A firm that hires out rescue equipment to civil protection, flood and mine-clearance teams needs a tracked, driverless carrier that brings one casualty out over broken ground where an ambulance can't go and bearers shouldn't. It is driven from a distance by radio, or by the casualty from on board. It is loaded over a low front edge by two tired people, and it also takes supplies forward.

Hirers overload it, hit stones with it, leave it in the rain and return it caked in mud. It is hosed down and out again the next day. Wear parts must therefore be ordinary trade items, and batteries must come out without dismantling the carrier. A stop within the casualty's reach must work even if the electronics fail. A dead carrier must stand on a slope, yet be freed by hand for towing. It travels on the firm's covered trailers and charges from its 51.2 V chargers.

| Need | Target or limit |
|---|---|
| Payload | 300 kg |
| Rated drive power; battery | 3 kW; 51.2 V nominal |
| Speed, laden, level | at least 6 km/h |
| Slope, laden | 20°: short climbs, and standing without power |
| Distance on a charge, laden, soft level ground | at least 15 km |
| Mean ground pressure, laden | at most 20 kPa |
| Length x width x height | at most 1,700 x 1,250 x 800 mm |
| Empty mass | at most 320 kg |
| Casualty bay | at least 540 mm wide, 1,250 mm between its ends |
| Height of the bay's floor | at most 400 mm |
| Ground clearance between the tracks | at least 230 mm |
| Volume | 300 a year |
| Manufacturing cost | at most €15,000 |

## Design

## What a laden slope asks of each track

A piece-by-piece estimate puts the empty carrier at 285 kg, still to be weighed, so I work with that: 585 kg x 9.81 = 5,740 N laden. I take rolling drag as 10% of weight on soft ground.

An eight-tooth sprocket on a 60 mm track pitch has a pitch radius of 8 x 60 / 2π = 76.4 mm.

| Duty, per track | Needed | The drive gives |
|---|---|---|
| Soft level ground | 574 / 2 x 0.0764 = 22 N m | 4.8 x 12 x 0.95 = 54.7 N m rated |
| 20° climb | (1,963 + 539) / 2 x 0.0764 = 96 N m | 14.4 x 12 x 0.95 = 164 N m short-time |
| Turn on the spot, friction 0.8 | (5,740 x 0.994 x 0.8 / 4 / 0.866 + 574 / 2) x 0.0764 = 123 N m | 164 N m short-time |
| Standing on 20° | 1,963 / 2 x 0.0764 = 75 N m | brake, 16 x 12 = 192 N m |

Two 1.5 kW motors make the 3 kW. At 3,000 rpm and 12:1 the sprocket turns at 250 rpm, which gives 250 x 0.48 m = 120 m/min, or 7.2 km/h.

## A low bay between two tall tracks

A deck across the fenders, at 382 mm, would only just meet the floor limit of 400 mm and leave batteries and motors no place but the belly, so the deck hangs between the tracks at 346 mm. Batteries, motors and electrics go into housings over the tracks.

| Choice | Taken | Rejected, and why |
|---|---|---|
| Drive position | In the housing at z 462, with a chain down to the sprocket | On the sprocket's axis, inboard: the 130 mm square gearbox would hang to 202 - 65 = 137 mm above ground, and the two 178 mm long drives would fill over half the belly |
| Wheels | Four a side, on two rocking bogies | Fixed axles: a 60 mm stone lifts the frame by 60 mm, where a bogie's pivot rises 30 mm |
| Track tension | Jack screw behind a spring | Screw alone: the track's path changes by about 60 mm as the bogies rock (estimate, to be tested), so the track would go slack or strain its bearings |
| Frame | Welded steel tube and folded channels | Cast side frames: their tooling doesn't suit the cost aim at 300 a year |

The outer wheels stand 994 mm apart. With 160 mm tracks the pressure is 5,740 / (2 x 994 x 160) = 18.0 kPa.

## Carrying the casualty

Three 40 x 40 x 2 mm cross members span 656 mm. If the whole 2,950 N payload stood at the middle of one, it would see 2,950 x 656 / 4 / 3,470 = 139 MPa. The deck is 4 mm aluminium, which saves about 17 kg of the mass limit against the same sheet in steel; its widest span between tubes is 150 mm.

The front rail folds back onto the ledges for loading, which leaves an edge 370 mm high. Disc springs clamp its stays, so no tool is needed. The height limit leaves room above the 546 mm housings for a guarded thumb stick and a stop button beside the casualty.

## Keeping the track on

Each front bogie's pillow blocks slide under the beams on acetal liners. Two die springs, set from 127 to 112 mm, push them forward with 2 x 15 x 57.7 = 1,730 N. After 20 mm of recoil a pin meets the spring's seat.

The sprocket's 46 mm rim runs between the track's two rows of horns. Polyurethane buffers behind the rear pivots are there to keep the carrier from rearing; how far they yield on 20°, and how near it comes to tipping, must be worked out from the laden centre of gravity.

Behind each sprocket a guide shoe is bolted to a block under the frame's rear bar. Its two 12 mm runners stand 102 - 94 = 8 mm off the track's lugs, so a slack track keeps 32 - 8 = 24 mm of its horns in mesh. If one horn's 30° flank took the whole brake force, it would push the track out with 192 / 0.0764 x 0.577 = 1,450 N, and the runners would see 1,450 x 81 / 900 = 131 MPa.

At peak torque the chain pulls with 164 / 0.0607 = 2.7 kN. It overhangs the sprocket shaft's bearings, and driving forward, with the track's pull, it puts an estimated 4.5 kN on the inboard UCF205, whose static rating is 7.8 kN. Two keys share the torque at the chain wheel; one alone would see 13,100 / (25 x 3) = 175 MPa.

## Pieces for 300 carriers a year

| Family | Material | Process and what it asks |
|---|---|---|
| Rails, ledges, runners, cross members | S235 tube | Sawn and drilled; few sections |
| Struts, beams | S235, 4 mm | Laser-cut and folded; beam slots milled |
| Bogie arms, skids | S355, 3 and 5 mm | Laser-cut, folded or rolled, welded |
| Guide shoes | S355, 10 and 12 mm | Laser-cut, welded |
| Housings | DC01, 1.5 mm | Folded; louvres punched on a turret press |
| Deck | Aluminium 5052-H32 | Laser-cut flat |
| Wheel centres, 2,400 a year | Aluminium A356 | Sand-cast with 2.5° draft, then bored |
| Tyres | Natural rubber | Moulded onto the centres |
| Sprockets, 600 a year | Ductile iron | Sand-cast with 1.5° draft, bored, broached |
| Sprocket shafts | C45 | Turned, keyways milled, ground |
| Axles, bushes, spacers | Free-cutting steel | Turned |
| Slide liners | Acetal, 2 mm | Laser-cut |

Tracks, UCP204 and UCF205 units, 6204 bearings, 08B chain, die springs, buffers, gearboxes, motors, brakes and packs are bought. The hirer can get the bearings and chain from any trade counter, and the cost aim rules out our own bearing housings. Tyres, sprockets, slide liners and guide shoes wear too but are made to our drawings, so the brief's call for trade wear parts is missed there. Trade wheels and sprockets would mean new running gear; the buyer must say whether spares from our stock will do.

## Cables that survive the hose

The louvres let in spray, so the packs, motors and electrics are sealed individually, the motors to IP65 and the packs to IP67. The control board's cover has no rating, so its seals must pass a hose test.

Each side has its own 51.2 V, 50 Ah pack. Its 16 mm² cable runs through a 125 A fuse, isolator and contactor to a 120 A controller. Rated current is about 1,500 / 51.2 / 0.8 = 37 A, and three times that at peak.

The left bus cable and the front camera's lead cross in a steel duct under the deck. The stop button breaks the coil supply, which opens both contactors and drops both brakes without the processor. A 2.4 GHz link drives the carrier from a distance; its range is to be tested.

## Building it and changing a track

1. Weld the two track frames, join them with the bay frame, and coat.
2. Set the rivet nuts, bolt on the buffers and screw down the deck.
3. Pass each endless track up on edge through the 90 mm gap between its beams; bolt in the plate tie.
4. Fit sprocket, shaft, drive and chain, then the rear and front bogies; tension the springs and bolt on the guide shoes.
5. Fit electrics, housings, batteries, lids, hand control and front rail.

A pack lifts out once its lid is open and its cables and four screws are undone. Isolator and charging socket lie behind a hatch on each side; the socket must be matched to the plugs of the firm's 51.2 V chargers. Knobs at the rear release the brakes for towing.

## Check against the brief

| Target | Verdict |
|---|---|
| Payload 300 kg | To be tested on the whole carrier; at rest the cross members see 139 MPa of S235's 235 MPa yield, but jolts, overload and weld fatigue are still to be worked out |
| 3 kW, 51.2 V | Met, for 60 minutes at full power |
| 6 km/h | Met, 7.2 km/h |
| 20° slope | Torque met for climbing and standing; length of climb to be tested, as it exceeds the rated torque; stopping nose down to be tested with the guide shoes; tipping not yet worked out |
| 15 km | To be tested: 574 N x 15 km / 0.7 = 3.4 kWh of 5.1 kWh |
| 20 kPa | Met, 18.0 kPa, and 19.1 kPa if the empty carrier weighs the full 320 kg |
| Size | Met, 1,502 x 1,102 x 707 mm |
| 320 kg | Met on the 285 kg estimate; to be weighed |
| Bay 540 x 1,250 mm | Met, 556 mm between the housings' feet on the deck, 592 mm between the lids' pivot screws above, and 1,416 mm between the rails |
| Floor 400 mm | Met, 346 mm |
| Clearance 230 mm | Missed within 50 mm of each track, with 72 mm at the buffer brackets and 127 mm at the chain cases; 262 mm across the 606 mm between them. Chains and buffers need that room; question to the buyer: is 230 mm over the middle 606 mm enough? |
| 300 a year | Not shown: the processes suit it and need no large tooling, but hours per carrier and suppliers' capacity are to be worked out |
| €15,000 | Not costed: parts and hours must be priced; served by tube and sheet, sand castings and trade bearings |

Trade-offs I accept, the first only if the guide shoes pass their test:

- In reverse or under hard braking the springs give from 1,730 / 2 x 0.0764 = 66 N m, and slack gathers under the sprocket. They reach their stop at about 2,020 x 0.0764 = 154 N m, with 2 x 20 = 40 mm of it. The brakes' 192 N m goes past that, and a track that jumps teeth could let a laden carrier run downhill: the guide shoe behind each sprocket must hold the track in mesh, to be tested with full-brake stops nose down on 20°. It may pack with mud, and its nose, 105 mm above the ground, can strike a stone in reverse. Release waits for that test, for the open points above and for the buyer's two answers.
- Quite empty, the front wheels ride about 25 mm high (estimate, to be tested). A lower preload would bring them down, but the springs would then give sooner in reverse.
- A track change means taking out guide shoe, bogies, sprocket and plate tie.
- Each pack feeds one track, so one flat pack stops the carrier.
- An adult can't lie flat between the end rails.

design.py (build123d, millimetres) builds the pieces and their assembly, and ends with product, the parts list, where each made piece names the folder of its shop programs. Its other words: bodies: what moves as one, the first standing still; joins: how the copies of a body hold; joints: a tree, each at 0 in the pose drawn; stops: copies that meet at the end of a range; loops: pins that close a linkage; couples: gears, screws, belts and cables; rolls: how it runs on the floor; springs: their two ends; cables: drawn only; order: each copy with the way it comes from, and how far; show: about six seconds of the product at work; along: threaded on before the wire is fixed; bends: pressed aside as the other moves; carries: the load of its use; yearly: how many are made in a year; spec: the ratings, loads, sizes and flows of such a product; drives: what moves each axis; tools: tool points with their payload. Part 1 of 5:

FILE: design.py
"""Tracked casualty evacuation carrier. X points forward, Y left, Z up; the origin is on the ground under the middle."""

import math

from build123d import *


LEFT, RIGHT = 1, -1
SIDES = (LEFT, RIGHT)
BOTH = (1, -1)

# Track frames. Names that end in _DY are measured across from the track's middle.
HALF_WIDTH = 538
TRACK_Y = 433
FRONT, REAR = 725, -708
RAIL_W, RAIL_H, RAIL_WALL = 25, 50, 2.5
TUBE_R = 4  # corner radius of all box sections
RAIL_BOTTOM = 330
RAIL_TOP = RAIL_BOTTOM + RAIL_H
RAIL_Z = RAIL_BOTTOM + RAIL_H / 2
RAIL_X = (FRONT + REAR) / 2
FENDER_W = 2 * (HALF_WIDTH - TRACK_Y)
BAY_Y = HALF_WIDTH - FENDER_W  # inner face of the inner rail
RAIL_DY = (FENDER_W - RAIL_W) / 2
STRUT_X = (-448, 14, 476)
STRUT_W, STRUT_D, STRUT_T, STRUT_R = 90, 20, 4, 4
STRUT_KNEE_Z, STRUT_FOOT_ANGLE, STRUT_FOOT = 168, 30, 32
RIG_HOLE = 10  # holes for lashings and fittings
RIG_RAIL_Z, RIG_STRUT_Z = 364, (293, 220)
FLOOR_T, FLOOR_INSET = 2, 8
FLOOR_Z = RAIL_TOP + FLOOR_T
BEAM_H, BEAM_W, BEAM_T, BEAM_R = 80, 40, 4, 4
BEAM_BOTTOM = 135
BEAM_TOP = BEAM_BOTTOM + BEAM_H
BEAM_DY = FENDER_W / 2 - STRUT_D - BEAM_W  # back of the web
BEAM_FRONT, BEAM_REAR = 530, STRUT_X[0] - STRUT_W / 2
BEAM_HOLE, BEAM_HOLE_X, BEAM_HOLE_Z = 12, (-237, 75, 392), 178
BEAM_RIB_X = [x + end * (STRUT_W - BEAM_T) / 2 for x in STRUT_X for end in BOTH][:-1]  # in line with the struts' flanges, but for the one where the nut bar slides
BEAM_RIB_CORNER = 4.5
PLATE_T, PLATE_R, PLATE_ROOT_Z = 10, 62, (139, 228)
PLATE_DY = BEAM_DY + 2  # inner face
PLATE_BORE, PLATE_TIE_AT = 42, (-537, 195)
GUSSET_L = 80
PLATE_TIE_D = 28  # a bolted bar between sprocket and rear wheel

# Endless track, 160 x 60 x 51
TRACK_W, TRACK_PITCH, TRACK_LINKS = 160, 60, 51
BELT_T = 11
LUG_H, LUG_ROOT, LUG_TIP, LUG_END = 12, 28, 21, 7
RIB_W, RIB_H = 10, 7
HORN_H, HORN_ROOT, HORN_WAIST, HORN_TIP, HORN_W, HORN_DY = 32, 33, 25, 10, 18, 33
SAG_R = 1200  # the upper run sinks from the sprocket onto the wheels

# Wheels and bogies
WHEEL_R, WHEEL_W, TYRE_EDGE = 112, 44, 5
WHEEL_Z = LUG_H + BELT_T + WHEEL_R
WHEEL_HUB_R, WHEEL_SHOULDER_D, WHEEL_WEB = 29, 42, 6
WHEEL_RIM_R, WHEEL_RIM_T, WHEEL_RIM_W = 59, 4, 38
WHEEL_FIN_R, WHEEL_KEY_R, WHEEL_KEY_D, WHEEL_KEYS = 96, 78, 16, 6  # the fin and its holes key the tyre
CAST_DRAFT = 2.5
BEARING_BORE, BEARING_OD, BEARING_W = 20, 47, 14  # 6204
WHEEL_BORE = BEARING_OD - 0.02  # N7
AXLE_COLLAR_D, AXLE_SPACER_D = 26, 28
AXLE_FLATS, FORK_PLAY, FORK_LEAD = 14, 0.2, 1.5  # the axles' ends lie in slots of the arms
SHAFT_EDGE, SEAT_EDGE, SPACER_EDGE, SPACER_PLAY = 0.8, 0.5, 0.3, 0.2  # lead-in chamfers, and the play of spacers on their shafts
BOGIE_X = (397, -237)  # the front one floats, and stands where the track is taut
BOGIE_HALF = 180
BOGIE_SWING = 12
ARM_DY, ARM_T, ARM_R, ARM_LIP = 26, 3, 3, 17
ARM_TIP, ARM_TIP_HALF, ARM_KEEL, ARM_KEEL_HALF = 196, 21, 28, 24
PIVOT_D, JOURNAL_D = 25, 20
STOP_T, STOP_X, STOP_DY, STOP_FOOT, STOP_CORNER = 8, 105, 58, -2, 3.5
SKID_T, SKID_R, SKID_W, SKID_BOTTOM, SKID_SHOULDER_Z, SKID_TOP = 5, 52, 40, 31, 88, 150
BUFFER_X, BUFFER_DY, BUFFER_D, BUFFER_H, BUFFER_STUD = 110, 68, 40, 50, 23  # behind the rear pivot
BRACKET_T, BRACKET_X, BRACKET_FOOT, BRACKET_BOTTOM, SHELF_L, SHELF_W = 10, 81, -8, -24, 46, 44
PILLOW_DY = 66
PAD_T, PAD_W, PAD_HALF = 6, 38, 66
SLIDE_LUG, SLIDE_LUG_W = 20, 26
LINER_T, LINER_PLAY = 2, 0.3  # the slide runs on it under the beam
SLIDE_BUSH_D, SLIDE_BUSH_BORE, SLIDE_PLAY, SLIDE_LIFT = 15, 10.5, 0.6, 1  # the play across the beam's slots, and under the nut bar
SLIDE_T, SLIDE_BUSH_L, SLIDE_SLOT = PAD_T - LINER_T, LINER_T + BEAM_T + SLIDE_LIFT, SLIDE_BUSH_D + SLIDE_PLAY
NUT_BAR_L, NUT_BAR_W, NUT_BAR_T = 125, 25, 10
TENSION = (-35, 15)
JACK_DY, JACK_Z, JACK_L, JACK_PITCH = 72, BEAM_BOTTOM - 14, 90, 1.75
JACK_BLOCK_L, JACK_BLOCK_W, JACK_BLOCK_H = 25, 20, 25

# Pillow block UCP204
PILLOW_H, PILLOW_L, PILLOW_A, PILLOW_E, PILLOW_G, PILLOW_TOP, PILLOW_BODY = 33.3, 127, 38, 95, 14, 65, 26
PILLOW_SLOT, PILLOW_HOLE = 18, 13
PILLOW_SEAT, PILLOW_B, PILLOW_SHORT, PILLOW_RIM = 47, 31, 12.7, 28.2
INSERT_W, BALL_ROW = 17, (8, 4)  # both bearing inserts: the outer ring's width, and the width and height of the row of balls
PILLOW_Z = BEAM_BOTTOM - PAD_T
PIVOT_Z = PILLOW_Z - PILLOW_H
AXLE_RISE = WHEEL_Z - PIVOT_Z
PIVOT_SHOULDER = PILLOW_DY - PILLOW_SHORT
PIVOT_HALF = PIVOT_SHOULDER + PILLOW_B - 0.3
STOP_RISE, BRACKET_RISE = ((BEAM_BOTTOM - PIVOT_Z - (x + t / 2) * math.sin(math.radians(BOGIE_SWING))) / math.cos(math.radians(BOGIE_SWING)) for x, t in ((STOP_X, STOP_T), (BRACKET_X, BRACKET_T)))

# Recoil springs, ISO 10243, one between each jack screw and its slide
SPRING_D, SPRING_BORE, SPRING_FREE, SPRING_FITTED, SPRING_RATE = 25, 12.5, 127, 112, 57.7
RECOIL = 20  # the slide gives so far, until its pin meets the spring's seat
SPRING_SEAT_L, SPRING_SPIGOT_L, SPRING_SOCKET_D, SPRING_SOCKET_L = 12, 12, 12.5, 8
SPRING_PIN_D, SPRING_PIN_HOLE, SPRING_PIN_ROOT = 12, 12.1, 16
SPRING_PIN_REACH = SPRING_FITTED - SPRING_SPIGOT_L - RECOIL
SLIDE_TAIL = PILLOW_L / 2 + SLIDE_LUG  # the lug bears on the pillow block's foot
SLIDE_LUG_X = BOGIE_X[0] - SLIDE_TAIL
SPRING_X = SLIDE_LUG_X - SPRING_FITTED
JACK_X = SPRING_X - SPRING_SEAT_L + TENSION[0] - JACK_BLOCK_L / 2

# Flange unit UCF205
FLANGE_A, FLANGE_W, FLANGE_E, FLANGE_HOLE, FLANGE_G, FLANGE_HUB, FLANGE_I = 95, 68, 70, 12, 14, 27, 16
FLANGE_SEAT, FLANGE_B, FLANGE_SHORT, FLANGE_RIM = 52, 34.1, 14.3, 33.7
FLANGE_DY = PLATE_DY + PLATE_T
RING_IN_DY = FLANGE_DY + FLANGE_I - FLANGE_SHORT
RING_OUT_DY = RING_IN_DY + FLANGE_B

# Track sprocket: a cast wheel whose rim runs between the horns, with eight teeth on each side that push on them
SPROCKET_X, SPROCKET_Z, SPROCKET_TEETH = -635, 202, 8
SPROCKET_PITCH_R = SPROCKET_TEETH * TRACK_PITCH / (2 * math.pi)
SPROCKET_R = SPROCKET_PITCH_R - BELT_T / 2
SPROCKET_RIM_W = 2 * (HORN_DY - 1) - HORN_W  # the rim guides the horns with 1 of play
SPROCKET_RIM_T, SPROCKET_WEB, SPROCKET_DRAFT, SPROCKET_FILLET = 6, (16, 13), 1.5, 3  # the web at the hub and at the rim
PEG_D, PEG_REACH, PEG_EDGE = 12, HORN_DY + HORN_W / 2, 2  # the teeth, which reach to the horns' outer faces
PEG_CIRCLE_R = SPROCKET_R - PEG_D / 2  # flush with the rim, so that they roll out of mesh clear of the horns' tips
HUB_D, HUB_L, HUB_EDGE, HUB_PLAY = 48, 86, 0.8, 0.03  # bored 25 F7
SHAFT_D, SHAFT_SPACER_D = 25, 33
KEY_W, KEY_H, KEY_DEPTH, KEY_TOP, HUB_KEY_L, WHEEL_KEY_L = 8, 7, 4, 15.8, 50, 25  # DIN 6885
END_WASHER_D, END_WASHER_T = 32, 5

# Guide shoes: two runners behind each sprocket, which hold the track in mesh when its lower run is slack
SHOE_L, SHOE_H, SHOE_PLATE_T, SHOE_SCREW_DY, SHOE_SCREW_DOWN = 90, 34, 10, 13, 22
SHOE_IN_R, SHOE_OUT_R, SHOE_T, SHOE_HEAD, SHOE_END = 102, 117, 12, 10, 228  # the inner edge follows the lugs down to the angle SHOE_END

# Chain 08B-1 from the gearbox down to the sprocket shaft
CHAIN_PITCH, CHAIN_LINKS, CHAIN_C = 12.7, 66, 274.55
ROLLER_D, CHAIN_GAP, CHAIN_OUT, CHAIN_PIN_D, CHAIN_PIN_L, CHAIN_PLATE_H = 8.51, 7.75, 14.5, 4.45, 17, 11.8
WHEEL_TEETH, PINION_TEETH, TOOTH_W, WHEEL_BOSS_D, PINION_BOSS_D, CHAIN_HUB_L = 30, 15, 7.2, 80, 45, 28
CHAIN_DY = RING_OUT_DY + CHAIN_HUB_L - TOOTH_W / 2
CHAIN_Y = TRACK_Y - CHAIN_DY
SHAFT_OUT, SHAFT_IN = RING_OUT_DY - 0.3, RING_OUT_DY + CHAIN_HUB_L - 0.3
WHEEL_KEY_DY, WHEEL_KEYWAY_L = RING_OUT_DY + 1 + WHEEL_KEY_L / 2, 36  # two square-ended keys, in keyways that run out at the shaft's end
MOTOR_Z = 462
CHAIN_LEAN = math.degrees(math.asin((MOTOR_Z - SPROCKET_Z) / CHAIN_C))
MOTOR_X = SPROCKET_X + CHAIN_C * math.cos(math.radians(CHAIN_LEAN))
WHEEL_PITCH_R, PINION_PITCH_R = (CHAIN_PITCH / 2 / math.sin(math.pi / n) for n in (WHEEL_TEETH, PINION_TEETH))
CHAIN_TAPER = math.degrees(math.asin((WHEEL_PITCH_R - PINION_PITCH_R) / CHAIN_C))
CHAIN_RUN = CHAIN_C * math.cos(math.radians(CHAIN_TAPER)) / CHAIN_PITCH  # pitches in each straight run
WHEEL_PHASE = CHAIN_LEAN + 90 - CHAIN_TAPER
PINION_PHASE = WHEEL_PHASE - (math.ceil(CHAIN_RUN) - CHAIN_RUN) * 360 / PINION_TEETH
CASE_R, CASE_W, CASE_FLANGE, CASE_SCREW_X = 73, 23.5, 30, (-650, -560)
BACK_T, BACK_HOLE, BACK_SCREW_X = 2, WHEEL_BOSS_D + 4, (-590, -545)  # the plate that shuts the case toward the track
WIPER_D, WIPER_BORE, WIPER_T, DRAIN_D = 100, WHEEL_BOSS_D - 0.6, 2, 8

# Drive: brake, motor and planetary gearbox in line
MOUNT_Y, MOUNT_T, MOUNT_W, MOUNT_TOP, MOUNT_SLIDE = 340, 6, 160, 533, 8
DRIVE_TURN = 6  # the drive is turned so far, so that a key passes the chain to all four of its bolts
SPIGOT_D, SPIGOT_H, DRIVE_PCD, PILOT_D, PILOT_H = 95, 3.5, 145, 110, 3
GEARBOX_W, GEARBOX_L, GEARBOX_FLANGE, GEAR_RATIO = 130, 50, 12, 6
CARRIER_D, SUN_D, SUN_FROM, OUTPUT_COLLAR_D = 96, 30, 16, 32
MOTOR_D, MOTOR_L, MOTOR_FLANGE = 130, 80, 10
FIN_H, FIN_T, FINS, FIN_SPREAD = 7, 3, 7, 56  # on each of three sides
MOTOR_SHAFT_D, MOTOR_SHAFT_L, MOTOR_KEY_W, MOTOR_KEY_TOP = 19, 28, 6, 12.3
STATOR_D, STATOR_BORE, STACK_L, WINDING_L = 118, 78, 34, 54
GEARBOX_Y = MOUNT_Y + MOUNT_T
MOTOR_Y = GEARBOX_Y + GEARBOX_L
BRAKE_Y = MOTOR_Y + MOTOR_L
MOTOR_PHASE_AT, MOTOR_HALL_AT, MOTOR_BOX = (25, 42, 59), 71, 72  # terminals along the motor, and their reach
BRAKE_D, BRAKE_L, BRAKE_PCD, BRAKE_DISC, BRAKE_PLATE, BRAKE_HUB_D, BRAKE_HUB_L = 128, 48.4, 112, 9, 7, 34, 20
BRAKE_LEAD_AT, BRAKE_SLEEVE, BRAKE_GAP = 26, 10, 0.2
BRAKE_SEAL_T, BRAKE_SEAL_L, BRAKE_SEAL_GRIP, BRAKE_CAP = 1.5, 20, 0.3, 3
RELEASE_AT, RELEASE_PIN, RELEASE_SWING = 30, 8, 9  # the hand release; its knob ends within the track's length
YOKE_R, YOKE_T, YOKE_W, YOKE_BOSS = 69, 3, 14, 90
HANDLE_D, HANDLE_THREAD, HANDLE_REACH, HANDLE_KNOB = 8, 12, 175, 16
HANDLE_SLOT, HANDLE_SLOT_UP = (26, 18), 15.5  # travel and width of its slot in the end plate, and its place up the slope

# Bay frame and deck
BAY_TUBE, BAY_WALL, LEDGE_WALL = 40, 2, 2.5
LEDGE_Y, RUNNER_Y, BAY_Z = 281, 91, 322
BAY_REAR, LEDGE_FRONT, RUNNER_FRONT = -713, 703, 690
BAY_BOTTOM, BAY_TOP = BAY_Z - BAY_TUBE / 2, BAY_Z + BAY_TUBE / 2
CROSS_Z = BAY_BOTTOM - BAY_TUBE / 2
KNEE_T, KNEE_H = 6, 37
TOW_X, TOW_T, TOW_R, TOW_HOLE, TOW_TAIL = 712, 6, 19, 14, 72
DECK_T, DECK_FRONT, DECK_CORNER = 4, 545, 24
DECK_Z = BAY_TOP + DECK_T
DECK_NOTCH_X = (-651, -529)  # for the chains
STRAP_SLOT, STRAP_X, STRAP_Y = (56, 12), (-560, -220, 120, 400), 235
REAR_RAIL_X, REAR_RAIL_Z = BAY_REAR - BAY_TUBE / 2, 482
REAR_RAIL_HALF = LEDGE_Y + BAY_TUBE / 2

# Housings
SHEET, SHEET_R = 1.5, 1.5
COVER_OUT, COVER_IN, COVER_TOP, COVER_BOTTOM = HALF_WIDTH + SHEET, 303, 546, 354
COVER_Y = (COVER_OUT + COVER_IN) / 2
FOOT_Y, FOOT_SCREW_Y = 278, 288
COVER_REAR, COVER_KNEE_Z, COVER_REAR_TOP, COVER_FRONT = -712, 430, -682, 438
SETBACK = {LEFT: 100, RIGHT: 0}  # the left battery box has no bay for radio and board: its pack, lid and front stand so much further back
SEAM_X, SEAM = (-402, -156), 2
NOTCH_X, NOTCH_W, NOTCH_TOP, NOTCH_R = (-452, 13), 56, 378, 4
SIDE_SCREW_X, SIDE_SCREW_Z = (-696, -415, -360, -204, -55, 73, 201, 328), 361
FOOT_SCREW_X = (-690, -430, -360, -204, -110, 100, 305)
DECK_SCREW_X = 525
LOUVRE_X, LOUVRE_Z, LOUVRE_PITCH, LOUVRES = -524, 465, 25, 5
LOUVRE_L, LOUVRE_W, LOUVRE_H = 96, 16, 7
VENT_L, VENT_W, VENT_PITCH, VENTS = 150, 5, 13, 6
PLUG_SIZE, OUTLET_AT, OUTLET_SIZE, ANTENNA_HOLE = (66, 42), (-195, 460), (110, 26), 12.5
GUTTER_W, GUTTER_H, GUTTER_SHIFT = 32, 10, 7  # under the seams of the roof
HATCH_X, HATCH_Z, HATCH_W = -284, 457, 98
HATCH_OPENING = (88, 430, 503)  # width, sill, lintel
HINGE_Z, HINGE_W, HINGE_KNUCKLE, HINGE_LEAF, HINGE_PITCH = 507, 40, 10, 5, 25
HINGE_PIN, HINGE_SEAT = 5, 2.5
HINGE_Y = COVER_OUT + SHEET + HINGE_KNUCKLE / 2
LATCH_Z, LATCH_W, LATCH_H, LATCH_TRAVEL = 454, 28, 42, 6
LATCH_HOLE, LATCH_DEPTH, LATCH_BITE = (23, 37), 12, 4
BRIDGE_FRONT, SILL_FRONT, SILL_T, RIM_Z, RIM_W = -77, -40, 3, 540, 15
RELIEF = 3
LID_REAR, LID_SKIRT_Z, LID_GAP = -54, 533, 1
LID_PIVOT, EAR_R = (420, 506), 16
LID_OPEN = 110
GASKET_T, GASKET_W, GASKET_SETBACK = 8, 6, 24  # soft EPDM sponge, 15 kPa at 25%
LOCK_X, LOCK_D, LOCK_FLAT, LOCK_CAM, LOCK_SPINDLE = -22, 19, 16, 30, 10
CAM_W, CAM_T, CAM_LAND = 24, 4, 4
LOCK_GRIP = COVER_TOP + SHEET - RIM_Z + SILL_T  # from the lid's top to the sill's underside
NAME_Y, NAME_Z, NAME_W, NAME_H, NAME_T, NAME_PITCH = -419, 432, 96, 43, 0.8, (86, 33)
FLAP_W, FLAP_T, FLAP_TOP, FLAP_KNEE, FLAP_R, FLAP_CURL = 190, 4, 373, 342, 105, 36
FLAP_RIVET_Z, FLAP_RIVET_PITCH, FLAP_RIVETS, STRIP_H, STRIP_T = 361, 42, 5, 20, 2

# Hand control and its guard, on the right middle cover
GUARD_T, GUARD_R, GUARD_BASE_T = 2, 2, 4
GUARD_Z = COVER_TOP + GUARD_BASE_T
GUARD_REAR, GUARD_FRONT, GUARD_OUT, GUARD_IN = -382, -195, -515, -313
GUARD_KNEE_Z, GUARD_TOP, GUARD_LEAN = 606, 704, 30
GUARD_ROOF_Y, GUARD_ROOF_X, GUARD_STUB_Y = -400, -250, -358  # the roof is as wide as the leaning wall, and narrows from there to the front wall
GUARD_NOSE = ((-185, GUARD_Z), (-185, 574), (-168, 579), (-178, 592), (-202, GUARD_KNEE_Z))
GUARD_SCREWS = ((-360, -526), (-200, -526), (-170, -503), (-170, -335), (-391, -335))
GRIP_AT, GRIP_SCREW_PITCH, GRIP_THREAD = (-283, -370), 36, 16  # it hangs under the roof
GRIP_ROWS = ((0, 0, 64, 42), (30, 0, 64, 42), (60, -1, 56, 38), (85, -2, 52, 36), (104, -2, 50, 34))  # depth under the roof, shift in x, length, width
GRIP_R, GRIP_EDGE, GRIP_GLAND_AT, GRIP_GLAND = 13, 6, (-16, -99), (20, 38)
STICK_AT, STICK_BOSS, STICK_BALL_D, STICK_STEM_D, STICK_CAP, STICK_TILT = (30, -26), (30, 8), 14, 5, (18, 14, 6), 15  # the thumb stick, under the hand
TRIGGER_AT, TRIGGER_SIZE, TRIGGER_TRAVEL = (-26, -56), (16, 14, 44), 4  # the dead-man trigger, under the fingers
GRIP_LEAD_AT, GRIP_LEAD_ROOM = (GRIP_AT[0] + GRIP_GLAND_AT[0], -332), 24  # its lead goes down through the base
STOP_AT, STOP_REACH, STOP_DEPTH, STOP_TRAVEL, STOP_BLOCK = (-345, -482), 39, 47, 5, (38, 30)  # beside the hand control, behind the guard's low wall

# Front rail, which folds back onto the ledges
GATE_X, GATE_Z, GATE_HALF, GATE_TOP_Z = 716, 357, 300, 514.5
POST_W, POST_D, POST_WALL, POST_FOOT_Z, POST_TOP_Z = 50, 25, 2, 327.5, 508
POST_Y = GATE_HALF - POST_W / 2
GATE_TUBE_D, GATE_TUBE_WALL, GATE_ROD_D, GATE_ROD_Z = 25, 2, 10, (400, 455)
GATE_BAY = POST_Y - POST_W
GATE_TIE_Y, GATE_TIE, GATE_PEG = 180, (10, 22), (6, 12)
GATE_PIN_D, GATE_PIN_L, GATE_PIN_HOLE = 12, 61, 12.2
CHEEK_Y, CHEEK_T, CHEEK_EAR_R, CHEEK_BOLT_X, CHEEK_KNEE_X = LEDGE_Y + BAY_TUBE / 2, 10, 14, (625, 675), 688
SLEEVE_D, SLEEVE_HOLE, SLEEVE_WELD = 12, 12.1, 15  # the bolts of cheeks and stays pass their tubes in sleeves, welded in countersinks and dressed flush
STAY_Z, STAY_CLAMP_X, STAY_T, STAY_W, STAY_HEAD_R, STAY_SLOT_FROM = 418, 619, 3, 24, 17, 26
STAY_Y = CHEEK_Y + CHEEK_T
STAY_L = math.hypot(GATE_X - STAY_CLAMP_X, STAY_Z - GATE_Z)
STAY_ANGLE = math.degrees(math.atan2(STAY_Z - GATE_Z, GATE_X - STAY_CLAMP_X))
STAY_SLOT, STAY_BUSH_D, STAY_BUSH_L, STAY_BUSH_FLANGE = 8.4, 11.5, STAY_T + 0.3, (16, STAY_Y - GATE_HALF)
SHOULDER_D, SHOULDER_L, SHOULDER_THREAD, SHOULDER_HEAD, DISC_SPRING = 8, 10, 9, (13, 5.5), (16, 8.2)  # disc springs on a shoulder screw press each stay to its cheek
GATE_FOLD = 90 + math.degrees(math.asin((GATE_Z - BAY_TOP - POST_D / 2) / (GATE_TOP_Z - GATE_Z)))

# Electrics, on the housing floors
PACK_AT, PACK_SIZE, PACK_FOOT, PACK_PITCH = (195, 425), (414, 180, 140), 20, (434, 120)
PACK_TERMINAL_DY, PACK_TERMINAL_Z, PACK_CHARGE_Z = 45, 108, 98
CONTROLLER_AT, CONTROLLER_SIZE, CONTROLLER_PITCH = (-387, TRACK_Y), (100, 126, 42), (70, 144)
CONTROLLER_ROW, CONTROLLER_PHASE_DY, CONTROLLER_SUPPLY_DY, CONTROLLER_PLUG_DY = 33, (-20, 0, 20), 25, (-45, -15, 15, 45)
CONTACTOR_AT, CONTACTOR_D, CONTACTOR_H, CONTACTOR_PITCH = (-288, 365), 56, 42, 72
CONTACTOR_STUD_DX, CONTACTOR_COIL_DY = 13, -18
FUSE_AT, FUSE_SIZE, FUSE_PITCH, FUSE_STUD_DY = (-200, 428), (28, 84, 22), 100, 30
TAP_FUSE_AT, TAP_FUSE_SIZE, TAP_FUSE_PITCH, TAP_FUSE_STUD_DX = (-288, -415), (36, 16, 18), 48, 11
PANEL_X, PANEL_Y, PANEL_T, PANEL_W, PANEL_TOP, PANEL_FOOT, PANEL_PITCH = -286, 494, 2, 100, 496, 24, 86
PANEL_SCREW_Y = PANEL_Y + 13
ISOLATOR_AT, ISOLATOR_W, ISOLATOR_DEPTH, ISOLATOR_STUD_DX = (-308, 468), 44, 40, 12
SWITCH_D, SWITCH_HOLE, SWITCH_NUT_D, SWITCH_NUT_H = 22, 22.3, 29, 6
SOCKET_AT, SOCKET_DEPTH = (-270, 466), 20  # its axis is 30 or more from each edge of the hatch's opening
CONVERTER_AT, CONVERTER_SIZE, CONVERTER_PITCH, CONVERTER_PLUG_DX = (-196, -506), (54, 38, 22), 64, 15
RADIO_AT, RADIO_SIZE, RADIO_PITCH, RADIO_PLUG_DX = (-105, -381), (96, 62, 26), 108, (-36, -12, 12, 36)
BOARD_AT, BOARD_SIZE, BOARD_T, BOARD_PITCH, BOARD_STANDOFF = (-95, -470), (104, 80), 1.6, (94, 70), 12
BOARD_R, BOARD_HOLE = 3, 3.2
BOARD_Z = RAIL_TOP + BOARD_STANDOFF
BOARD_PLUGS = {"power": (-32, -31), "stop": (-12, -31), "stick": (22, -31), "left": (-27, 31), "right": (0, 31), "radio": (27, 31)}
CANOPY_SIZE, CANOPY_FLANGE, CANOPY_T, CANOPY_R, CANOPY_CORNER, CANOPY_DRAFT = (110, 96), (124, 112), 2.2, 3, 6, 3  # the board's cover, which thins so far from 3 mm sheet
CANOPY_POST, CANOPY_SEAL_T, CANOPY_SEAL_W = 25, 5, 7
SIGNAL_PLUGS, BUS_PLUGS = ("power", "stop", "stick", "radio"), ("left", "right")
SIGNAL_HOLE, BUS_HOLE = 16, 18  # the leads pass them with their plugs on; the grommets are slit
CANOPY_Z, CANOPY_TOP = FLOOR_Z + 0.7 * CANOPY_SEAL_T, BOARD_Z + BOARD_T + CANOPY_POST + CANOPY_T
ANTENNA_AT, ANTENNA_D, ANTENNA_H = (-445, -345), 44, 14
CAMERA_SIZE, CAMERA_PITCH, CAMERA_HOLE = (32, 30, 28), 46, 12
FRONT_CAMERA_AT, REAR_CAMERA_AT = (COVER_Y, 440), (-325, 80)  # y and z on the left front plate; y and the way up the right end plate's slope
CABLE_Y, BUS_X = 315, -100
DUCT_W, DUCT_H, DUCT_T, DUCT_DRAIN_PITCH = 40, 24, 2, 186  # it takes the cables across, under the deck
DUCT_HALF = BAY_Y + TUBE_R + DUCT_T
STUD_H, EAR_T = 8, 3  # terminal studs and plugs stand so high; the units' fixing ears are so thick

# Fasteners: across flats and head height, button head and key, socket head and key, clearance holes, tap drills
HEXAGON = {8: (13, 5.3), 10: (16, 6.4), 12: (18, 7.5)}
BUTTON = {6: (10.5, 3.3, 4), 8: (14, 4.4, 5)}
SOCKET = {4: (7, 3), 6: (10, 5), 8: (13, 6), 10: (16, 8)}
SUNK_HEAD, SUNK_KEY = 17.9, 5  # M8
CLEAR = {4: 4.5, 6: 6.6, 8: 9, 10: 11}
TAP_DRILL = {4: 3.3, 6: 5, 8: 6.8, 10: 8.5, 12: 10.2}
CLINCH_HOLE, SMALL_CLINCH_HOLE, STANDOFF_HOLE, RIVET_HOLE, SMALL_RIVET_HOLE = 8.7, 5.4, 4.2, 4.2, 3.2
STANDOFF_THREAD, POST_STUD = 5, 6
NUT_SEAT, RIVET_NUT = {6: (9, 10)}, {6: (11.2, 6.5)}  # rivet nuts: hole and countersink; depth as set and length of thread
WASHER, THICK_WASHER, LARGE_WASHER, CAPTIVE_WASHER, THIN_NUT = (16, 8.4, 1.6), (25, 10.5, 4), (24, 8.4, 2), (20, 2), 6
END_THREAD, END_DRILL = 19, 23  # depths of the tapped holes in shaft ends

UP = (Align.CENTER, Align.CENTER, Align.MIN)
DOWN = (Align.CENTER, Align.CENTER, Align.MAX)
ACROSS, ALONG = (90, 0, 0), (0, 90, 0)
THROUGH = 2000


def polar(r, degrees):
    return Vector(r, 0).rotate(Axis.Z, degrees)


def side_view(y):
    """The plane at y in which x and z are those of the product; it faces -y."""
    return Plane.XZ.offset(-y)


def grid(centre, pitch):
    return [(centre[0] + i * pitch[0] / 2, centre[1] + j * pitch[1] / 2) for i in (BOTH if pitch[0] else (0,)) for j in (BOTH if pitch[1] else (0,))]


def strip(points, t, r):
    """Section of a sheet t thick along a centre line, bent with the inside radius r."""
    with BuildSketch() as section:
        with BuildLine():
            FilletPolyline(*points, radius=r + t / 2)
        trace(line_width=t)
    return section.sketch


def box_section(w, h, wall):
    with BuildSketch() as section:
        RectangleRounded(w, h, TUBE_R)
        RectangleRounded(w - 2 * wall, h - 2 * wall, TUBE_R - wall, mode=Mode.SUBTRACT)
    return section.sketch


def box_tube(length, w, h, wall):
    """A sawn box section along x, about its middle."""
    with BuildPart() as tube:
        extrude(Plane.YZ * box_section(w, h, wall), amount=length / 2, both=True)
    return tube.part


def sleeve(outside, bore, length, edge=0.0):
    """A ring, tube or rod that stands on z = 0."""
    with BuildPart() as ring:
        Cylinder(outside / 2, length, align=UP)
        if bore:
            Cylinder(bore / 2, length, align=UP, mode=Mode.SUBTRACT)
        if edge:
            chamfer(ring.edges().filter_by(GeomType.CIRCLE), edge)
    return ring.part


def turned(*points):
    """The solid of an outline of (radius, z) points, turned about z."""
    with BuildPart() as solid:
        with BuildSketch(Plane.XZ):
            Polygon(*points, align=None)
        revolve(axis=Axis.Z)
    return solid.part


def shouldered_bush(bore, journal, length, flange, thick):
    """A pivot bush that a screw clamps; its journal stands on z = 0."""
    return turned((bore / 2, 0), (journal / 2, 0), (journal / 2, length), (flange / 2, length), (flange / 2, length + thick), (bore / 2, length + thick))


def end_thread(d):
    """A blind tapped hole with its drill point, running down from z = 0."""
    r = TAP_DRILL[d] / 2
    return turned((0, 0), (d / 2, 0), (d / 2, -END_THREAD), (r, -END_THREAD), (r, -END_DRILL), (0, -END_DRILL - 0.6 * r))


def sunk_hole(hole, head, wall):
    """A countersunk hole through one wall of a tube, running down from z = 0."""
    return turned((0, 0), (head / 2, 0), (hole / 2, (hole - head) / 2), (hole / 2, -wall), (0, -wall))


def handed(part, side):
    """A piece that is drawn for the left, or its mirror image."""
    with BuildPart() as piece:
        add(part)
        if side == RIGHT:
            mirror(about=Plane.XZ, mode=Mode.REPLACE)
    return piece.part


# ---------------------------------------------------------------- track frames

def mitred_rail(length):
    """A rail along x whose long face is at +y."""
    with BuildPart() as rail:
        add(box_tube(length, RAIL_W, RAIL_H, RAIL_WALL))
        for end in BOTH:
            split(bisect_by=Plane((end * (length - RAIL_W) / 2, 0, 0), z_dir=(-end, 1, 0)))
    return rail.part


def outer_rail(side):
    with BuildPart() as rail:
        add(mitred_rail(FRONT - REAR))
        with BuildSketch(side_view(RAIL_W / 2)):
            with Locations(*[(x - RAIL_X, RIG_RAIL_Z - RAIL_Z) for x in STRUT_X]):
                Circle(RIG_HOLE / 2)
        extrude(amount=RAIL_WALL, mode=Mode.SUBTRACT)
        with Locations(*[Location((x - RAIL_X, RAIL_W / 2, SIDE_SCREW_Z - RAIL_Z), (-90, 0, 0)) for x in SIDE_SCREW_X]):
            add(sunk_hole(*NUT_SEAT[6], RAIL_WALL), mode=Mode.SUBTRACT)
    return handed(rail.part, side)


def make_left_outer_rail():
    return outer_rail(LEFT)


def make_right_outer_rail():
    return outer_rail(RIGHT)


def inner_rail(side):
    with BuildPart() as rail:
        add(mitred_rail(FRONT - REAR))
        with Locations(*[Location((x - RAIL_X, 0, -RAIL_H / 2), (180, 0, 0)) for x in BACK_SCREW_X]):
            add(sunk_hole(*NUT_SEAT[6], RAIL_WALL), mode=Mode.SUBTRACT)
    return handed(rail.part, -side)


def make_left_inner_rail():
    return inner_rail(LEFT)


def make_right_inner_rail():
    return inner_rail(RIGHT)


def make_rear_bar():
    return mitred_rail(FENDER_W)


def make_front_bar():
    with BuildPart() as bar:
        add(mitred_rail(FENDER_W))
        with BuildSketch(side_view(RAIL_W / 2)):
            with Locations((0, FLAP_RIVET_Z - RAIL_Z)), GridLocations(FLAP_RIVET_PITCH, 0, FLAP_RIVETS, 1):
                Circle(RIVET_HOLE / 2)
        extrude(amount=RAIL_WALL, mode=Mode.SUBTRACT)
    return bar.part


def make_tie():
    return box_tube(FENDER_W - 2 * RAIL_W, RAIL_W, RAIL_H, RAIL_WALL)


def make_strut():
    """A folded channel whose face is at y = 0, with a foot that slopes in to the beam."""
    half, bend = (STRUT_W - STRUT_T) / 2, STRUT_T + STRUT_R
    knee = Vector(-STRUT_T / 2, STRUT_KNEE_Z)
    slope = polar(1, 270 - STRUT_FOOT_ANGLE)
    above = STRUT_KNEE_Z + bend
    with BuildPart() as strut:
        extrude(Plane.XY.offset(BEAM_BOTTOM) * strip([(-half, -STRUT_D), (-half, -STRUT_T / 2), (half, -STRUT_T / 2), (half, -STRUT_D)], STRUT_T, STRUT_R), amount=RAIL_BOTTOM - BEAM_BOTTOM, dir=(0, 0, 1))
        with BuildSketch(Plane.YZ):
            toe = (-STRUT_D + 2, BEAM_BOTTOM)
            heel = (-bend, BEAM_BOTTOM + (STRUT_D - 2 - bend) / math.tan(math.radians(STRUT_FOOT_ANGLE)))
            Polygon(toe, (0, BEAM_BOTTOM), (0, above), (-bend, above), heel, align=None)
        extrude(amount=STRUT_W, both=True, mode=Mode.SUBTRACT)
        extrude(Plane.YZ * strip([(knee.X, above), knee, knee + slope * STRUT_FOOT], STRUT_T, STRUT_R), amount=STRUT_W / 2 - bend, both=True)
        with Locations(*[(0, 0, z) for z in RIG_STRUT_Z]):
            Cylinder(RIG_HOLE / 2, 4 * STRUT_T, rotation=ACROSS, mode=Mode.SUBTRACT)
        hole = knee + slope * (STRUT_FOOT - 13)
        with Locations((0, hole.X, hole.Y)):
            Cylinder(RIG_HOLE / 2, 4 * STRUT_T, rotation=(90 - STRUT_FOOT_ANGLE, 0, 0), mode=Mode.SUBTRACT)
    return strut.part


def beam(side, slot=SLIDE_SLOT):
    """A folded channel that opens to +y, the back of its web at y = 0."""
    low, high, web = BEAM_BOTTOM + BEAM_T / 2, BEAM_TOP - BEAM_T / 2, BEAM_T / 2
    with BuildPart() as channel:
        extrude(Plane.YZ.offset(BEAM_REAR) * strip([(BEAM_W, low), (web, low), (web, high), (BEAM_W, high)], BEAM_T, BEAM_R), amount=BEAM_FRONT - BEAM_REAR, dir=(1, 0, 0))
        with Locations(*[(x, 0, BEAM_HOLE_Z) for x in BEAM_HOLE_X]):
            Cylinder(BEAM_HOLE / 2, 4 * BEAM_T, rotation=ACROSS, mode=Mode.SUBTRACT)
        with BuildSketch(Plane.XY.offset(BEAM_BOTTOM)):
            with Locations(*grid((BOGIE_X[1], PILLOW_DY - BEAM_DY), (PILLOW_E, 0))):
                Circle(CLEAR[10] / 2)
            with Locations((BOGIE_X[1] - BUFFER_X, BUFFER_DY - BEAM_DY)):
                Circle(CLEAR[8] / 2)
            with Locations(*grid((BOGIE_X[0] + sum(TENSION) / 2, PILLOW_DY - BEAM_DY), (PILLOW_E, 0))):
                SlotCenterToCenter(TENSION[1] - TENSION[0] - SLIDE_PLAY, slot)
        extrude(amount=BEAM_T, mode=Mode.SUBTRACT)
    return handed(channel.part, side)


def make_left_hand_beam():
    return beam(LEFT)


def make_right_hand_beam():
    return beam(RIGHT)


def make_beam_rib():
    """Placed as the beam is. It shuts the channel, and takes the web's load to a flange of the strut."""
    with BuildPart() as rib:
        with BuildSketch(Plane.YZ) as outline:
            with Locations((BEAM_T, BEAM_BOTTOM + BEAM_T)):
                Rectangle(BEAM_W - BEAM_T, BEAM_H - 2 * BEAM_T, align=Align.MIN)
            chamfer(outline.vertices().group_by(Axis.X)[0], BEAM_RIB_CORNER)  # clears the beam's bends
        extrude(amount=BEAM_T / 2, both=True)
    return rib.part


def make_bearing_plate():
    """About the sprocket's axis."""
    root = BEAM_REAR - SPROCKET_X
    corners = [Vector(root, z - SPROCKET_Z) for z in PLATE_ROOT_Z]
    low, high = (polar(PLATE_R, math.degrees(math.atan2(c.Y, c.X) + way * math.acos(PLATE_R / c.length))) for c, way in zip(corners, (-1, 1)))
    with BuildPart() as plate:
        with BuildSketch(Plane.XZ):
            with BuildLine():
                Polyline(low, *corners, high)
                ThreePointArc(high, (-PLATE_R, 0), low)
            make_face()
            Circle(PLATE_BORE / 2, mode=Mode.SUBTRACT)
            with GridLocations(FLANGE_E, FLANGE_E, 2, 2):
                Circle(10 / 2, mode=Mode.SUBTRACT)  # M10
            with Locations((PLATE_TIE_AT[0] - SPROCKET_X, PLATE_TIE_AT[1] - SPROCKET_Z)):
                Circle(CLEAR[10] / 2, mode=Mode.SUBTRACT)
        extrude(amount=PLATE_T / 2, both=True)
    return plate.part


def make_plate_tie():
    """About z. It joins a track's two bearing plates against the chain's pull, and is unscrewed when the track is changed."""
    with BuildPart() as tie:
        Cylinder(PLATE_TIE_D / 2, 2 * PLATE_DY)
        chamfer(tie.edges().filter_by(GeomType.CIRCLE), SHAFT_EDGE)
        with Locations(Pos(0, 0, PLATE_DY), Pos(0, 0, -PLATE_DY) * Rot(180, 0, 0)):
            add(end_thread(10), mode=Mode.SUBTRACT)
    return tie.part


def make_gusset():
    with BuildPart() as gusset:
        with BuildSketch():
            Polygon((0, 0), (0, BEAM_DY + BEAM_W - FLANGE_DY), (-GUSSET_L, BEAM_T), (-GUSSET_L, 0), align=None)
        extrude(amount=BEAM_T / 2, both=True)
    return gusset.part


def make_jack_block():
    """About its thread, which lies along x."""
    with BuildPart() as block:
        with Locations((0, 0, BEAM_BOTTOM - JACK_Z)):
            Box(JACK_BLOCK_L, JACK_BLOCK_W, JACK_BLOCK_H, align=DOWN)
        Cylinder(12 / 2, JACK_BLOCK_L, rotation=ALONG, mode=Mode.SUBTRACT)  # M12
    return block.part


DEVICE_SCREWS = grid(CONTROLLER_AT, CONTROLLER_PITCH) + grid(CONTACTOR_AT, (CONTACTOR_PITCH, 0)) + grid(FUSE_AT, (0, FUSE_PITCH))
PANEL_SCREWS = grid((PANEL_X, PANEL_SCREW_Y), (PANEL_PITCH, 0))
CONTROL_SCREWS = grid(TAP_FUSE_AT, (TAP_FUSE_PITCH, 0)) + grid(CONVERTER_AT, (CONVERTER_PITCH, 0)) + grid(RADIO_AT, (RADIO_PITCH, 0))
PACK_SCREWS = {side: grid((PACK_AT[0] - SETBACK[side], PACK_AT[1]), PACK_PITCH) for side in SIDES}
BOARD_SCREWS = grid(BOARD_AT, BOARD_PITCH)
UNIT_NUTS = {side: [(x, side * y) for x, y in DEVICE_SCREWS + PANEL_SCREWS] + (CONTROL_SCREWS if side == RIGHT else []) for side in SIDES}


def floor(side):
    """The fender's top, which runs on under the housing."""
    with BuildPart() as sheet:
        with BuildSketch():
            with Locations((RAIL_X, side * TRACK_Y)):
                RectangleRounded(FRONT - REAR - 2 * FLOOR_INSET, FENDER_W - 2 * FLOOR_INSET, 3)
            with Locations((MOTOR_X, side * MOUNT_Y)):
                Rectangle(MOUNT_W + 12, 2 * MOUNT_T + 8, mode=Mode.SUBTRACT)
            with Locations(*UNIT_NUTS[side]):
                Circle(SMALL_CLINCH_HOLE / 2, mode=Mode.SUBTRACT)
            with Locations(*[(x, side * y) for x, y in PACK_SCREWS[side]]):
                Circle(CLINCH_HOLE / 2, mode=Mode.SUBTRACT)
            if side == RIGHT:
                with Locations(*BOARD_SCREWS):
                    Circle(STANDOFF_HOLE / 2, mode=Mode.SUBTRACT)
        extrude(amount=FLOOR_T)
    return sheet.part


def make_left_floor():
    return floor(LEFT)


def make_right_floor():
    return floor(RIGHT)


def make_motor_mount():
    """About the motor's axis. The slots lie along the chain, which is tensioned by them."""
    with BuildPart() as mount:
        with BuildSketch(Plane.XZ) as outline:
            with Locations((0, (RAIL_TOP + MOUNT_TOP) / 2 - MOTOR_Z)):
                Rectangle(MOUNT_W, MOUNT_TOP - RAIL_TOP)
            fillet(outline.vertices().group_by(Axis.Y)[-1], 15)
            SlotCenterToCenter(MOUNT_SLIDE, SPIGOT_D + 0.4, rotation=CHAIN_LEAN, mode=Mode.SUBTRACT)
            with PolarLocations(DRIVE_PCD / 2, 4, 45 + DRIVE_TURN, rotate=False):
                SlotCenterToCenter(MOUNT_SLIDE, CLEAR[10], rotation=CHAIN_LEAN, mode=Mode.SUBTRACT)
        extrude(amount=MOUNT_T / 2, both=True)
    return mount.part


# ---------------------------------------------------------------- bay frame, deck and rear rail

def make_cross_member():
    return box_tube(2 * BAY_Y, BAY_TUBE, BAY_TUBE, BAY_WALL)


def make_knee_plate():
    """It stands on a cross member, between ledge and strut."""
    with BuildPart() as plate:
        Box(KNEE_T, BAY_Y - CHEEK_Y, KNEE_H, align=UP)
    return plate.part


def make_rear_sill():
    return box_tube(2 * LEDGE_Y - BAY_TUBE, BAY_TUBE, BAY_TUBE, BAY_WALL)


def make_rear_post():
    return box_tube(REAR_RAIL_Z - BAY_Z, BAY_TUBE, BAY_TUBE, BAY_WALL)


def make_rear_middle_post():
    return box_tube(REAR_RAIL_Z - BAY_Z - BAY_TUBE, BAY_TUBE, BAY_TUBE, BAY_WALL)


def make_rear_top_bar():
    return box_tube(2 * REAR_RAIL_HALF, BAY_TUBE, BAY_TUBE, BAY_WALL)


LEDGE_X, RUNNER_X = (BAY_REAR + LEDGE_FRONT) / 2, (BAY_REAR + RUNNER_FRONT) / 2


def ledge(side):
    with BuildPart() as tube:
        add(box_tube(LEDGE_FRONT - BAY_REAR, BAY_TUBE, BAY_TUBE, LEDGE_WALL))
        for way, places in ((1, (*FOOT_SCREW_X, DECK_SCREW_X)), (-1, CASE_SCREW_X)):
            with Locations(*[Location((x - LEDGE_X, FOOT_SCREW_Y - LEDGE_Y, way * BAY_TUBE / 2), (90 - 90 * way, 0, 0)) for x in places]):
                add(sunk_hole(*NUT_SEAT[6], LEDGE_WALL), mode=Mode.SUBTRACT)
        with Locations(*[Location((x - LEDGE_X, way * BAY_TUBE / 2, 0), (-90 * way, 0, 0)) for x in CHEEK_BOLT_X for way in BOTH]):
            add(sunk_hole(SLEEVE_HOLE, SLEEVE_WELD, LEDGE_WALL), mode=Mode.SUBTRACT)
    return handed(tube.part, side)


def make_left_ledge():
    return ledge(LEFT)


def make_right_ledge():
    return ledge(RIGHT)


def make_ledge_sleeve():
    return sleeve(SLEEVE_D, CLEAR[8], BAY_TUBE)


def make_runner():
    return box_tube(RUNNER_FRONT - BAY_REAR, BAY_TUBE, BAY_TUBE, BAY_WALL)


def make_cable_duct():
    """A trough across the carrier; its ends rise to the inner rails, and shield the cables from the tracks."""
    low, wall, end, bend = BAY_BOTTOM - DUCT_H + DUCT_T / 2, (DUCT_W - DUCT_T) / 2, DUCT_HALF - DUCT_T / 2, 2 * DUCT_T
    with BuildPart() as duct:
        extrude(Plane.XZ * strip([(-wall, BAY_BOTTOM), (-wall, low), (wall, low), (wall, BAY_BOTTOM)], DUCT_T, DUCT_T), amount=DUCT_HALF - bend, both=True)
        extrude(Plane.YZ * strip([(-end, RAIL_BOTTOM), (-end, low), (end, low), (end, RAIL_BOTTOM)], DUCT_T, DUCT_T), amount=DUCT_W / 2 - bend, both=True)
        with GridLocations(0, DUCT_DRAIN_PITCH, 1, 3):
            Hole(DRAIN_D / 2)
    return duct.part

def make_tow_lug():
    with BuildPart() as lug:
        with BuildSketch(Plane.XZ):
            Circle(TOW_R)
            Polygon((0, TOW_R), (-TOW_TAIL, TOW_R - 5), (-TOW_TAIL, 5 - TOW_R), (0, -TOW_R), align=None)
            Circle(TOW_HOLE / 2, mode=Mode.SUBTRACT)
        extrude(amount=TOW_T / 2, both=True)
    return lug.part


GROMMETS = [(BUS_X, side * CABLE_Y) for side in SIDES]


def make_deck():
    with BuildPart() as deck:
        with BuildSketch():
            with Locations(((COVER_REAR + DECK_FRONT) / 2, 0)):
                RectangleRounded(DECK_FRONT - COVER_REAR, 2 * BAY_Y - 1, 5)
            with Locations(*grid((sum(DECK_NOTCH_X) / 2, 0), (0, 2 * BAY_Y))):
                RectangleRounded(DECK_NOTCH_X[1] - DECK_NOTCH_X[0], 2 * (BAY_Y - COVER_IN - SHEET), 3, mode=Mode.SUBTRACT)
            with Locations(*grid((DECK_FRONT, 0), (0, 2 * BAY_Y))):
                RectangleRounded(2 * DECK_CORNER, 2 * (BAY_Y - COVER_IN - SHEET), 3, mode=Mode.SUBTRACT)  # room for the folded stays
            with Locations(*[(x, side * FOOT_SCREW_Y) for x in (*FOOT_SCREW_X, DECK_SCREW_X) for side in SIDES]):
                Circle(CLEAR[6] / 2, mode=Mode.SUBTRACT)
            with Locations(*[(x, side * STRAP_Y) for x in STRAP_X for side in SIDES]):
                SlotOverall(*STRAP_SLOT, mode=Mode.SUBTRACT)
            with Locations(*GROMMETS):
                Circle(BUS_HOLE / 2, mode=Mode.SUBTRACT)
        extrude(amount=DECK_T)
    return deck.part


# ---------------------------------------------------------------- track, wheels and bogies

def track_line(out):
    """The track's loop in side view, so far outside its running face, from the back of the sprocket downward."""
    sprocket, rear, front = Vector(SPROCKET_X, SPROCKET_Z), Vector(BOGIE_X[1] - BOGIE_HALF, WHEEL_Z), Vector(BOGIE_X[0] + BOGIE_HALF, WHEEL_Z)
    span, rise = rear - sprocket, WHEEL_Z + WHEEL_R + SAG_R - SPROCKET_Z
    leave = 270 + math.degrees(math.atan2(span.Y, span.X) - math.asin((WHEEL_R - SPROCKET_R) / span.length))
    meet = math.degrees(math.asin(rise / (SAG_R + SPROCKET_R)))
    sag = sprocket + polar(SAG_R + SPROCKET_R, meet)
    small, large = SPROCKET_R + out, WHEEL_R + out
    with BuildLine() as line:
        CenterArc(sprocket, small, 180, leave - 180)
        Line(sprocket + polar(small, leave), rear + polar(large, leave))
        CenterArc(rear, large, leave, 270 - leave)
        Line(rear + polar(large, 270), front + polar(large, 270))
        CenterArc(front, large, 270, 180)
        Line(front + polar(large, 90), sag + polar(SAG_R - out, 270))
        RadiusArc(sag + polar(SAG_R - out, 270), sprocket + polar(small, meet), SAG_R - out)
        CenterArc(sprocket, small, meet, 180 - meet)
    return line.wire()


def make_track():
    cord = track_line(BELT_T / 2)
    start = cord.param_at_point(Vector(SPROCKET_X, SPROCKET_Z) + polar(SPROCKET_PITCH_R, WHEEL_PHASE + 180 / SPROCKET_TEETH))  # a horn between two teeth
    steps = [(start + k / TRACK_LINKS) % 1 for k in range(TRACK_LINKS)]
    way = math.copysign(1, -(cord % start).Y)
    stations = [Location(cord @ s, math.degrees(math.atan2(way * (cord % s).Y, way * (cord % s).X))) for s in steps]  # their y points into the loop
    face = BELT_T / 2
    with BuildPart(mode=Mode.PRIVATE) as lug:
        with BuildSketch(Plane.XZ):
            Rectangle(LUG_ROOT, TRACK_W - 2)
        with BuildSketch(Plane.XZ.offset(face + LUG_H)):
            Rectangle(LUG_TIP, TRACK_W - 2 * LUG_END)
        loft()
    with BuildSketch(mode=Mode.PRIVATE) as horn:
        with BuildLine():
            Polyline((-HORN_WAIST / 2, face + HORN_H / 2), (-HORN_ROOT / 2, face), (-HORN_ROOT / 2, 0), (HORN_ROOT / 2, 0), (HORN_ROOT / 2, face), (HORN_WAIST / 2, face + HORN_H / 2))
            Line((HORN_WAIST / 2, face + HORN_H / 2), (HORN_TIP / 2, face + HORN_H - 3))
            ThreePointArc((HORN_TIP / 2, face + HORN_H - 3), (0, face + HORN_H), (-HORN_TIP / 2, face + HORN_H - 3))
            Line((-HORN_TIP / 2, face + HORN_H - 3), (-HORN_WAIST / 2, face + HORN_H / 2))
        make_face()
    with BuildPart() as track:
        for out, width in ((BELT_T, TRACK_W), (BELT_T + RIB_H, RIB_W)):
            with BuildSketch(Plane.XZ):
                make_face(track_line(out).edges())
                make_face(track_line(0 if width == TRACK_W else face).edges(), mode=Mode.SUBTRACT)
            extrude(amount=width / 2, both=True)
        with Locations(*[Plane.XZ.location * station for station in stations]):
            add(lug.part)
        with BuildSketch(side_view(HORN_DY), side_view(-HORN_DY)):
            with Locations(*stations):
                add(horn.sketch)
        extrude(amount=HORN_W / 2, both=True)
        split(bisect_by=Plane.XY)  # the ground flattens the lug that meets it
    return track.part


def wheel_disc(bore):
    """The cast disc of a wheel about z, round a bore of (radius, z) points for z >= 0."""
    lean = math.tan(math.radians(CAST_DRAFT))
    web, rim, hub = WHEEL_WEB / 2, WHEEL_RIM_W / 2, bore[-1][1]
    half = [*bore, (WHEEL_HUB_R - hub * lean, hub), (WHEEL_HUB_R, web + 1.5), (WHEEL_HUB_R + 1.5, web), (WHEEL_RIM_R - WHEEL_RIM_T / 2 - 2, web), (WHEEL_RIM_R - WHEEL_RIM_T / 2 - 0.5, web + 1.5),
            (WHEEL_RIM_R - WHEEL_RIM_T / 2 - 0.5 + rim * lean, rim), (WHEEL_RIM_R + WHEEL_RIM_T / 2 + 0.5 - rim * lean, rim), (WHEEL_RIM_R + WHEEL_RIM_T / 2 + 0.5, web + 1.5), (WHEEL_RIM_R + WHEEL_RIM_T / 2 + 2, web), (WHEEL_FIN_R - web * lean, web)]
    with BuildPart() as disc:
        add(turned(*half, (WHEEL_FIN_R, 0), *[(r, -z) for r, z in half[::-1] if z]))
        with PolarLocations(WHEEL_KEY_R, WHEEL_KEYS):
            add(turned((0, -web), (WHEEL_KEY_D / 2 + 0.3, -web), (WHEEL_KEY_D / 2, 0), (WHEEL_KEY_D / 2 + 0.3, web), (0, web)), mode=Mode.SUBTRACT)
    return disc.part


BEARING_SEAT = WHEEL_W / 2 - BEARING_W  # the shoulders stand so far from the wheel's middle


def make_wheel_centre():
    return wheel_disc([(WHEEL_SHOULDER_D / 2, BEARING_SEAT), (WHEEL_BORE / 2, BEARING_SEAT), (WHEEL_BORE / 2, WHEEL_W / 2 - SEAT_EDGE), (WHEEL_BORE / 2 + SEAT_EDGE, WHEEL_W / 2)])


def tyre_blank():
    """The tyre's outside, before the wheel centre is taken out of it."""
    with BuildPart() as ring:
        with BuildSketch(Plane.XZ) as section:
            shoulder = WHEEL_RIM_R + 8
            Polygon((WHEEL_RIM_R, -WHEEL_RIM_W / 2 + 0.5), (shoulder, -WHEEL_W / 2), (WHEEL_R, -WHEEL_W / 2), (WHEEL_R, WHEEL_W / 2), (shoulder, WHEEL_W / 2), (WHEEL_RIM_R, WHEEL_RIM_W / 2 - 0.5), align=None)
            fillet(section.vertices().group_by(Axis.X)[-1], TYRE_EDGE)
        revolve(axis=Axis.Z)
    return ring.part


def make_tyre():
    with BuildPart() as tyre:
        add(tyre_blank())
        add(make_wheel_centre(), mode=Mode.SUBTRACT)
    return tyre.part


def stepped_shaft(half, journal, shoulder, middle, thread):
    """A shaft about z with a journal and a tapped hole at each end."""
    end = [(middle / 2, shoulder), (journal / 2, shoulder), (journal / 2, half - SHAFT_EDGE), (journal / 2 - SHAFT_EDGE, half), (0, half)]
    with BuildPart() as shaft:
        add(turned(*end, *[(r, -z) for r, z in end[::-1]]))
        with Locations(Pos(0, 0, half), Pos(0, 0, -half) * Rot(180, 0, 0)):
            add(end_thread(thread), mode=Mode.SUBTRACT)
    return shaft.part


AXLE_HALF, AXLE_FLAT_FROM = ARM_DY + ARM_T - 0.3, ARM_DY - FORK_PLAY  # the arms clamp the spacers


def make_wheel_axle():
    """The flats at its ends carry the wheel's load in the arms' slots, and keep it from turning."""
    with BuildPart() as axle:
        add(stepped_shaft(AXLE_HALF, BEARING_BORE, BEARING_SEAT, AXLE_COLLAR_D, 10))
        with BuildSketch(Plane.YZ), GridLocations(AXLE_FLATS + BEARING_BORE, 2 * AXLE_FLAT_FROM + BEARING_BORE, 2, 2):
            Rectangle(BEARING_BORE, BEARING_BORE)
        extrude(amount=BEARING_BORE, both=True, mode=Mode.SUBTRACT)
    return axle.part


def make_axle_spacer():
    return sleeve(AXLE_SPACER_D, BEARING_BORE + SPACER_PLAY, ARM_DY - WHEEL_W / 2, SEAT_EDGE)


def make_bogie_pivot():
    return stepped_shaft(PIVOT_HALF, JOURNAL_D, PIVOT_SHOULDER, PIVOT_D, 8)


def make_bogie_arm():
    """About the pivot; the web's inner face is at y = 0, and three lips stand out to +y."""
    bend = ARM_T + ARM_R
    top, chin = AXLE_RISE + ARM_TIP_HALF - bend, AXLE_RISE - ARM_TIP_HALF + bend
    outline = [Vector(-ARM_TIP, top), Vector(-ARM_TIP, chin), Vector(-ARM_KEEL_HALF, bend - ARM_KEEL), Vector(ARM_KEEL_HALF, bend - ARM_KEEL), Vector(ARM_TIP, chin), Vector(ARM_TIP, top)]
    lip = strip([(-1, ARM_T / 2), (bend - ARM_T / 2, ARM_T / 2), (bend - ARM_T / 2, ARM_LIP)], ARM_T, ARM_R)
    with BuildPart() as arm:
        with BuildSketch(Plane.XZ):
            Polygon(*outline, align=None)
        extrude(amount=-ARM_T)
        for a, b in ((outline[1], outline[2]), (outline[3], outline[4]), (outline[5], outline[0])):
            run = Vector(b.X - a.X, 0, b.Y - a.Y)
            extrude(Plane((a.X, 0, a.Y), x_dir=(run.Z, 0, -run.X), z_dir=run) * lip, amount=run.length, dir=run.normalized())
        Cylinder(PIVOT_D / 2 + 0.1, 4 * ARM_T, rotation=ACROSS, mode=Mode.SUBTRACT)
        with BuildSketch(Plane.XZ.shift_origin((0, 0, AXLE_RISE))):  # the tips are slotted, so that a wheel slides onto its seat
            seat, half = BOGIE_HALF - (BEARING_BORE + FORK_PLAY) / 2, (AXLE_FLATS + FORK_PLAY) / 2
            flank = [(seat, -half), (ARM_TIP - FORK_LEAD, -half), (ARM_TIP, -half - FORK_LEAD)]
            Polygon(*flank, *[(x, -z) for x, z in flank[::-1]], align=None)
            mirror(about=Plane.YZ)
        extrude(amount=-ARM_T, mode=Mode.SUBTRACT)
    return arm.part


def make_bogie_skid():
    """About the pivot. Its legs tie the two arms; its bow runs between the horns, and meets a lifted track before the horns meet the arms."""
    r, centre, top = SKID_R - SKID_T / 2, SKID_BOTTOM + SKID_R - PIVOT_Z, SKID_TOP - PIVOT_Z
    with BuildPart() as skid:
        with BuildSketch(Plane.XZ):
            with BuildLine():
                Line((-r, top), (-r, centre))
                CenterArc((0, centre), r, 180, 180)
                Line((r, centre), (r, top))
            trace(line_width=SKID_T)
        extrude(amount=SKID_W / 2, both=True)
        with Locations((0, 0, top)), GridLocations(2 * r, 0, 2, 1):
            Box(SKID_T, 2 * ARM_DY, SKID_TOP - SKID_SHOULDER_Z, align=DOWN)
    return skid.part
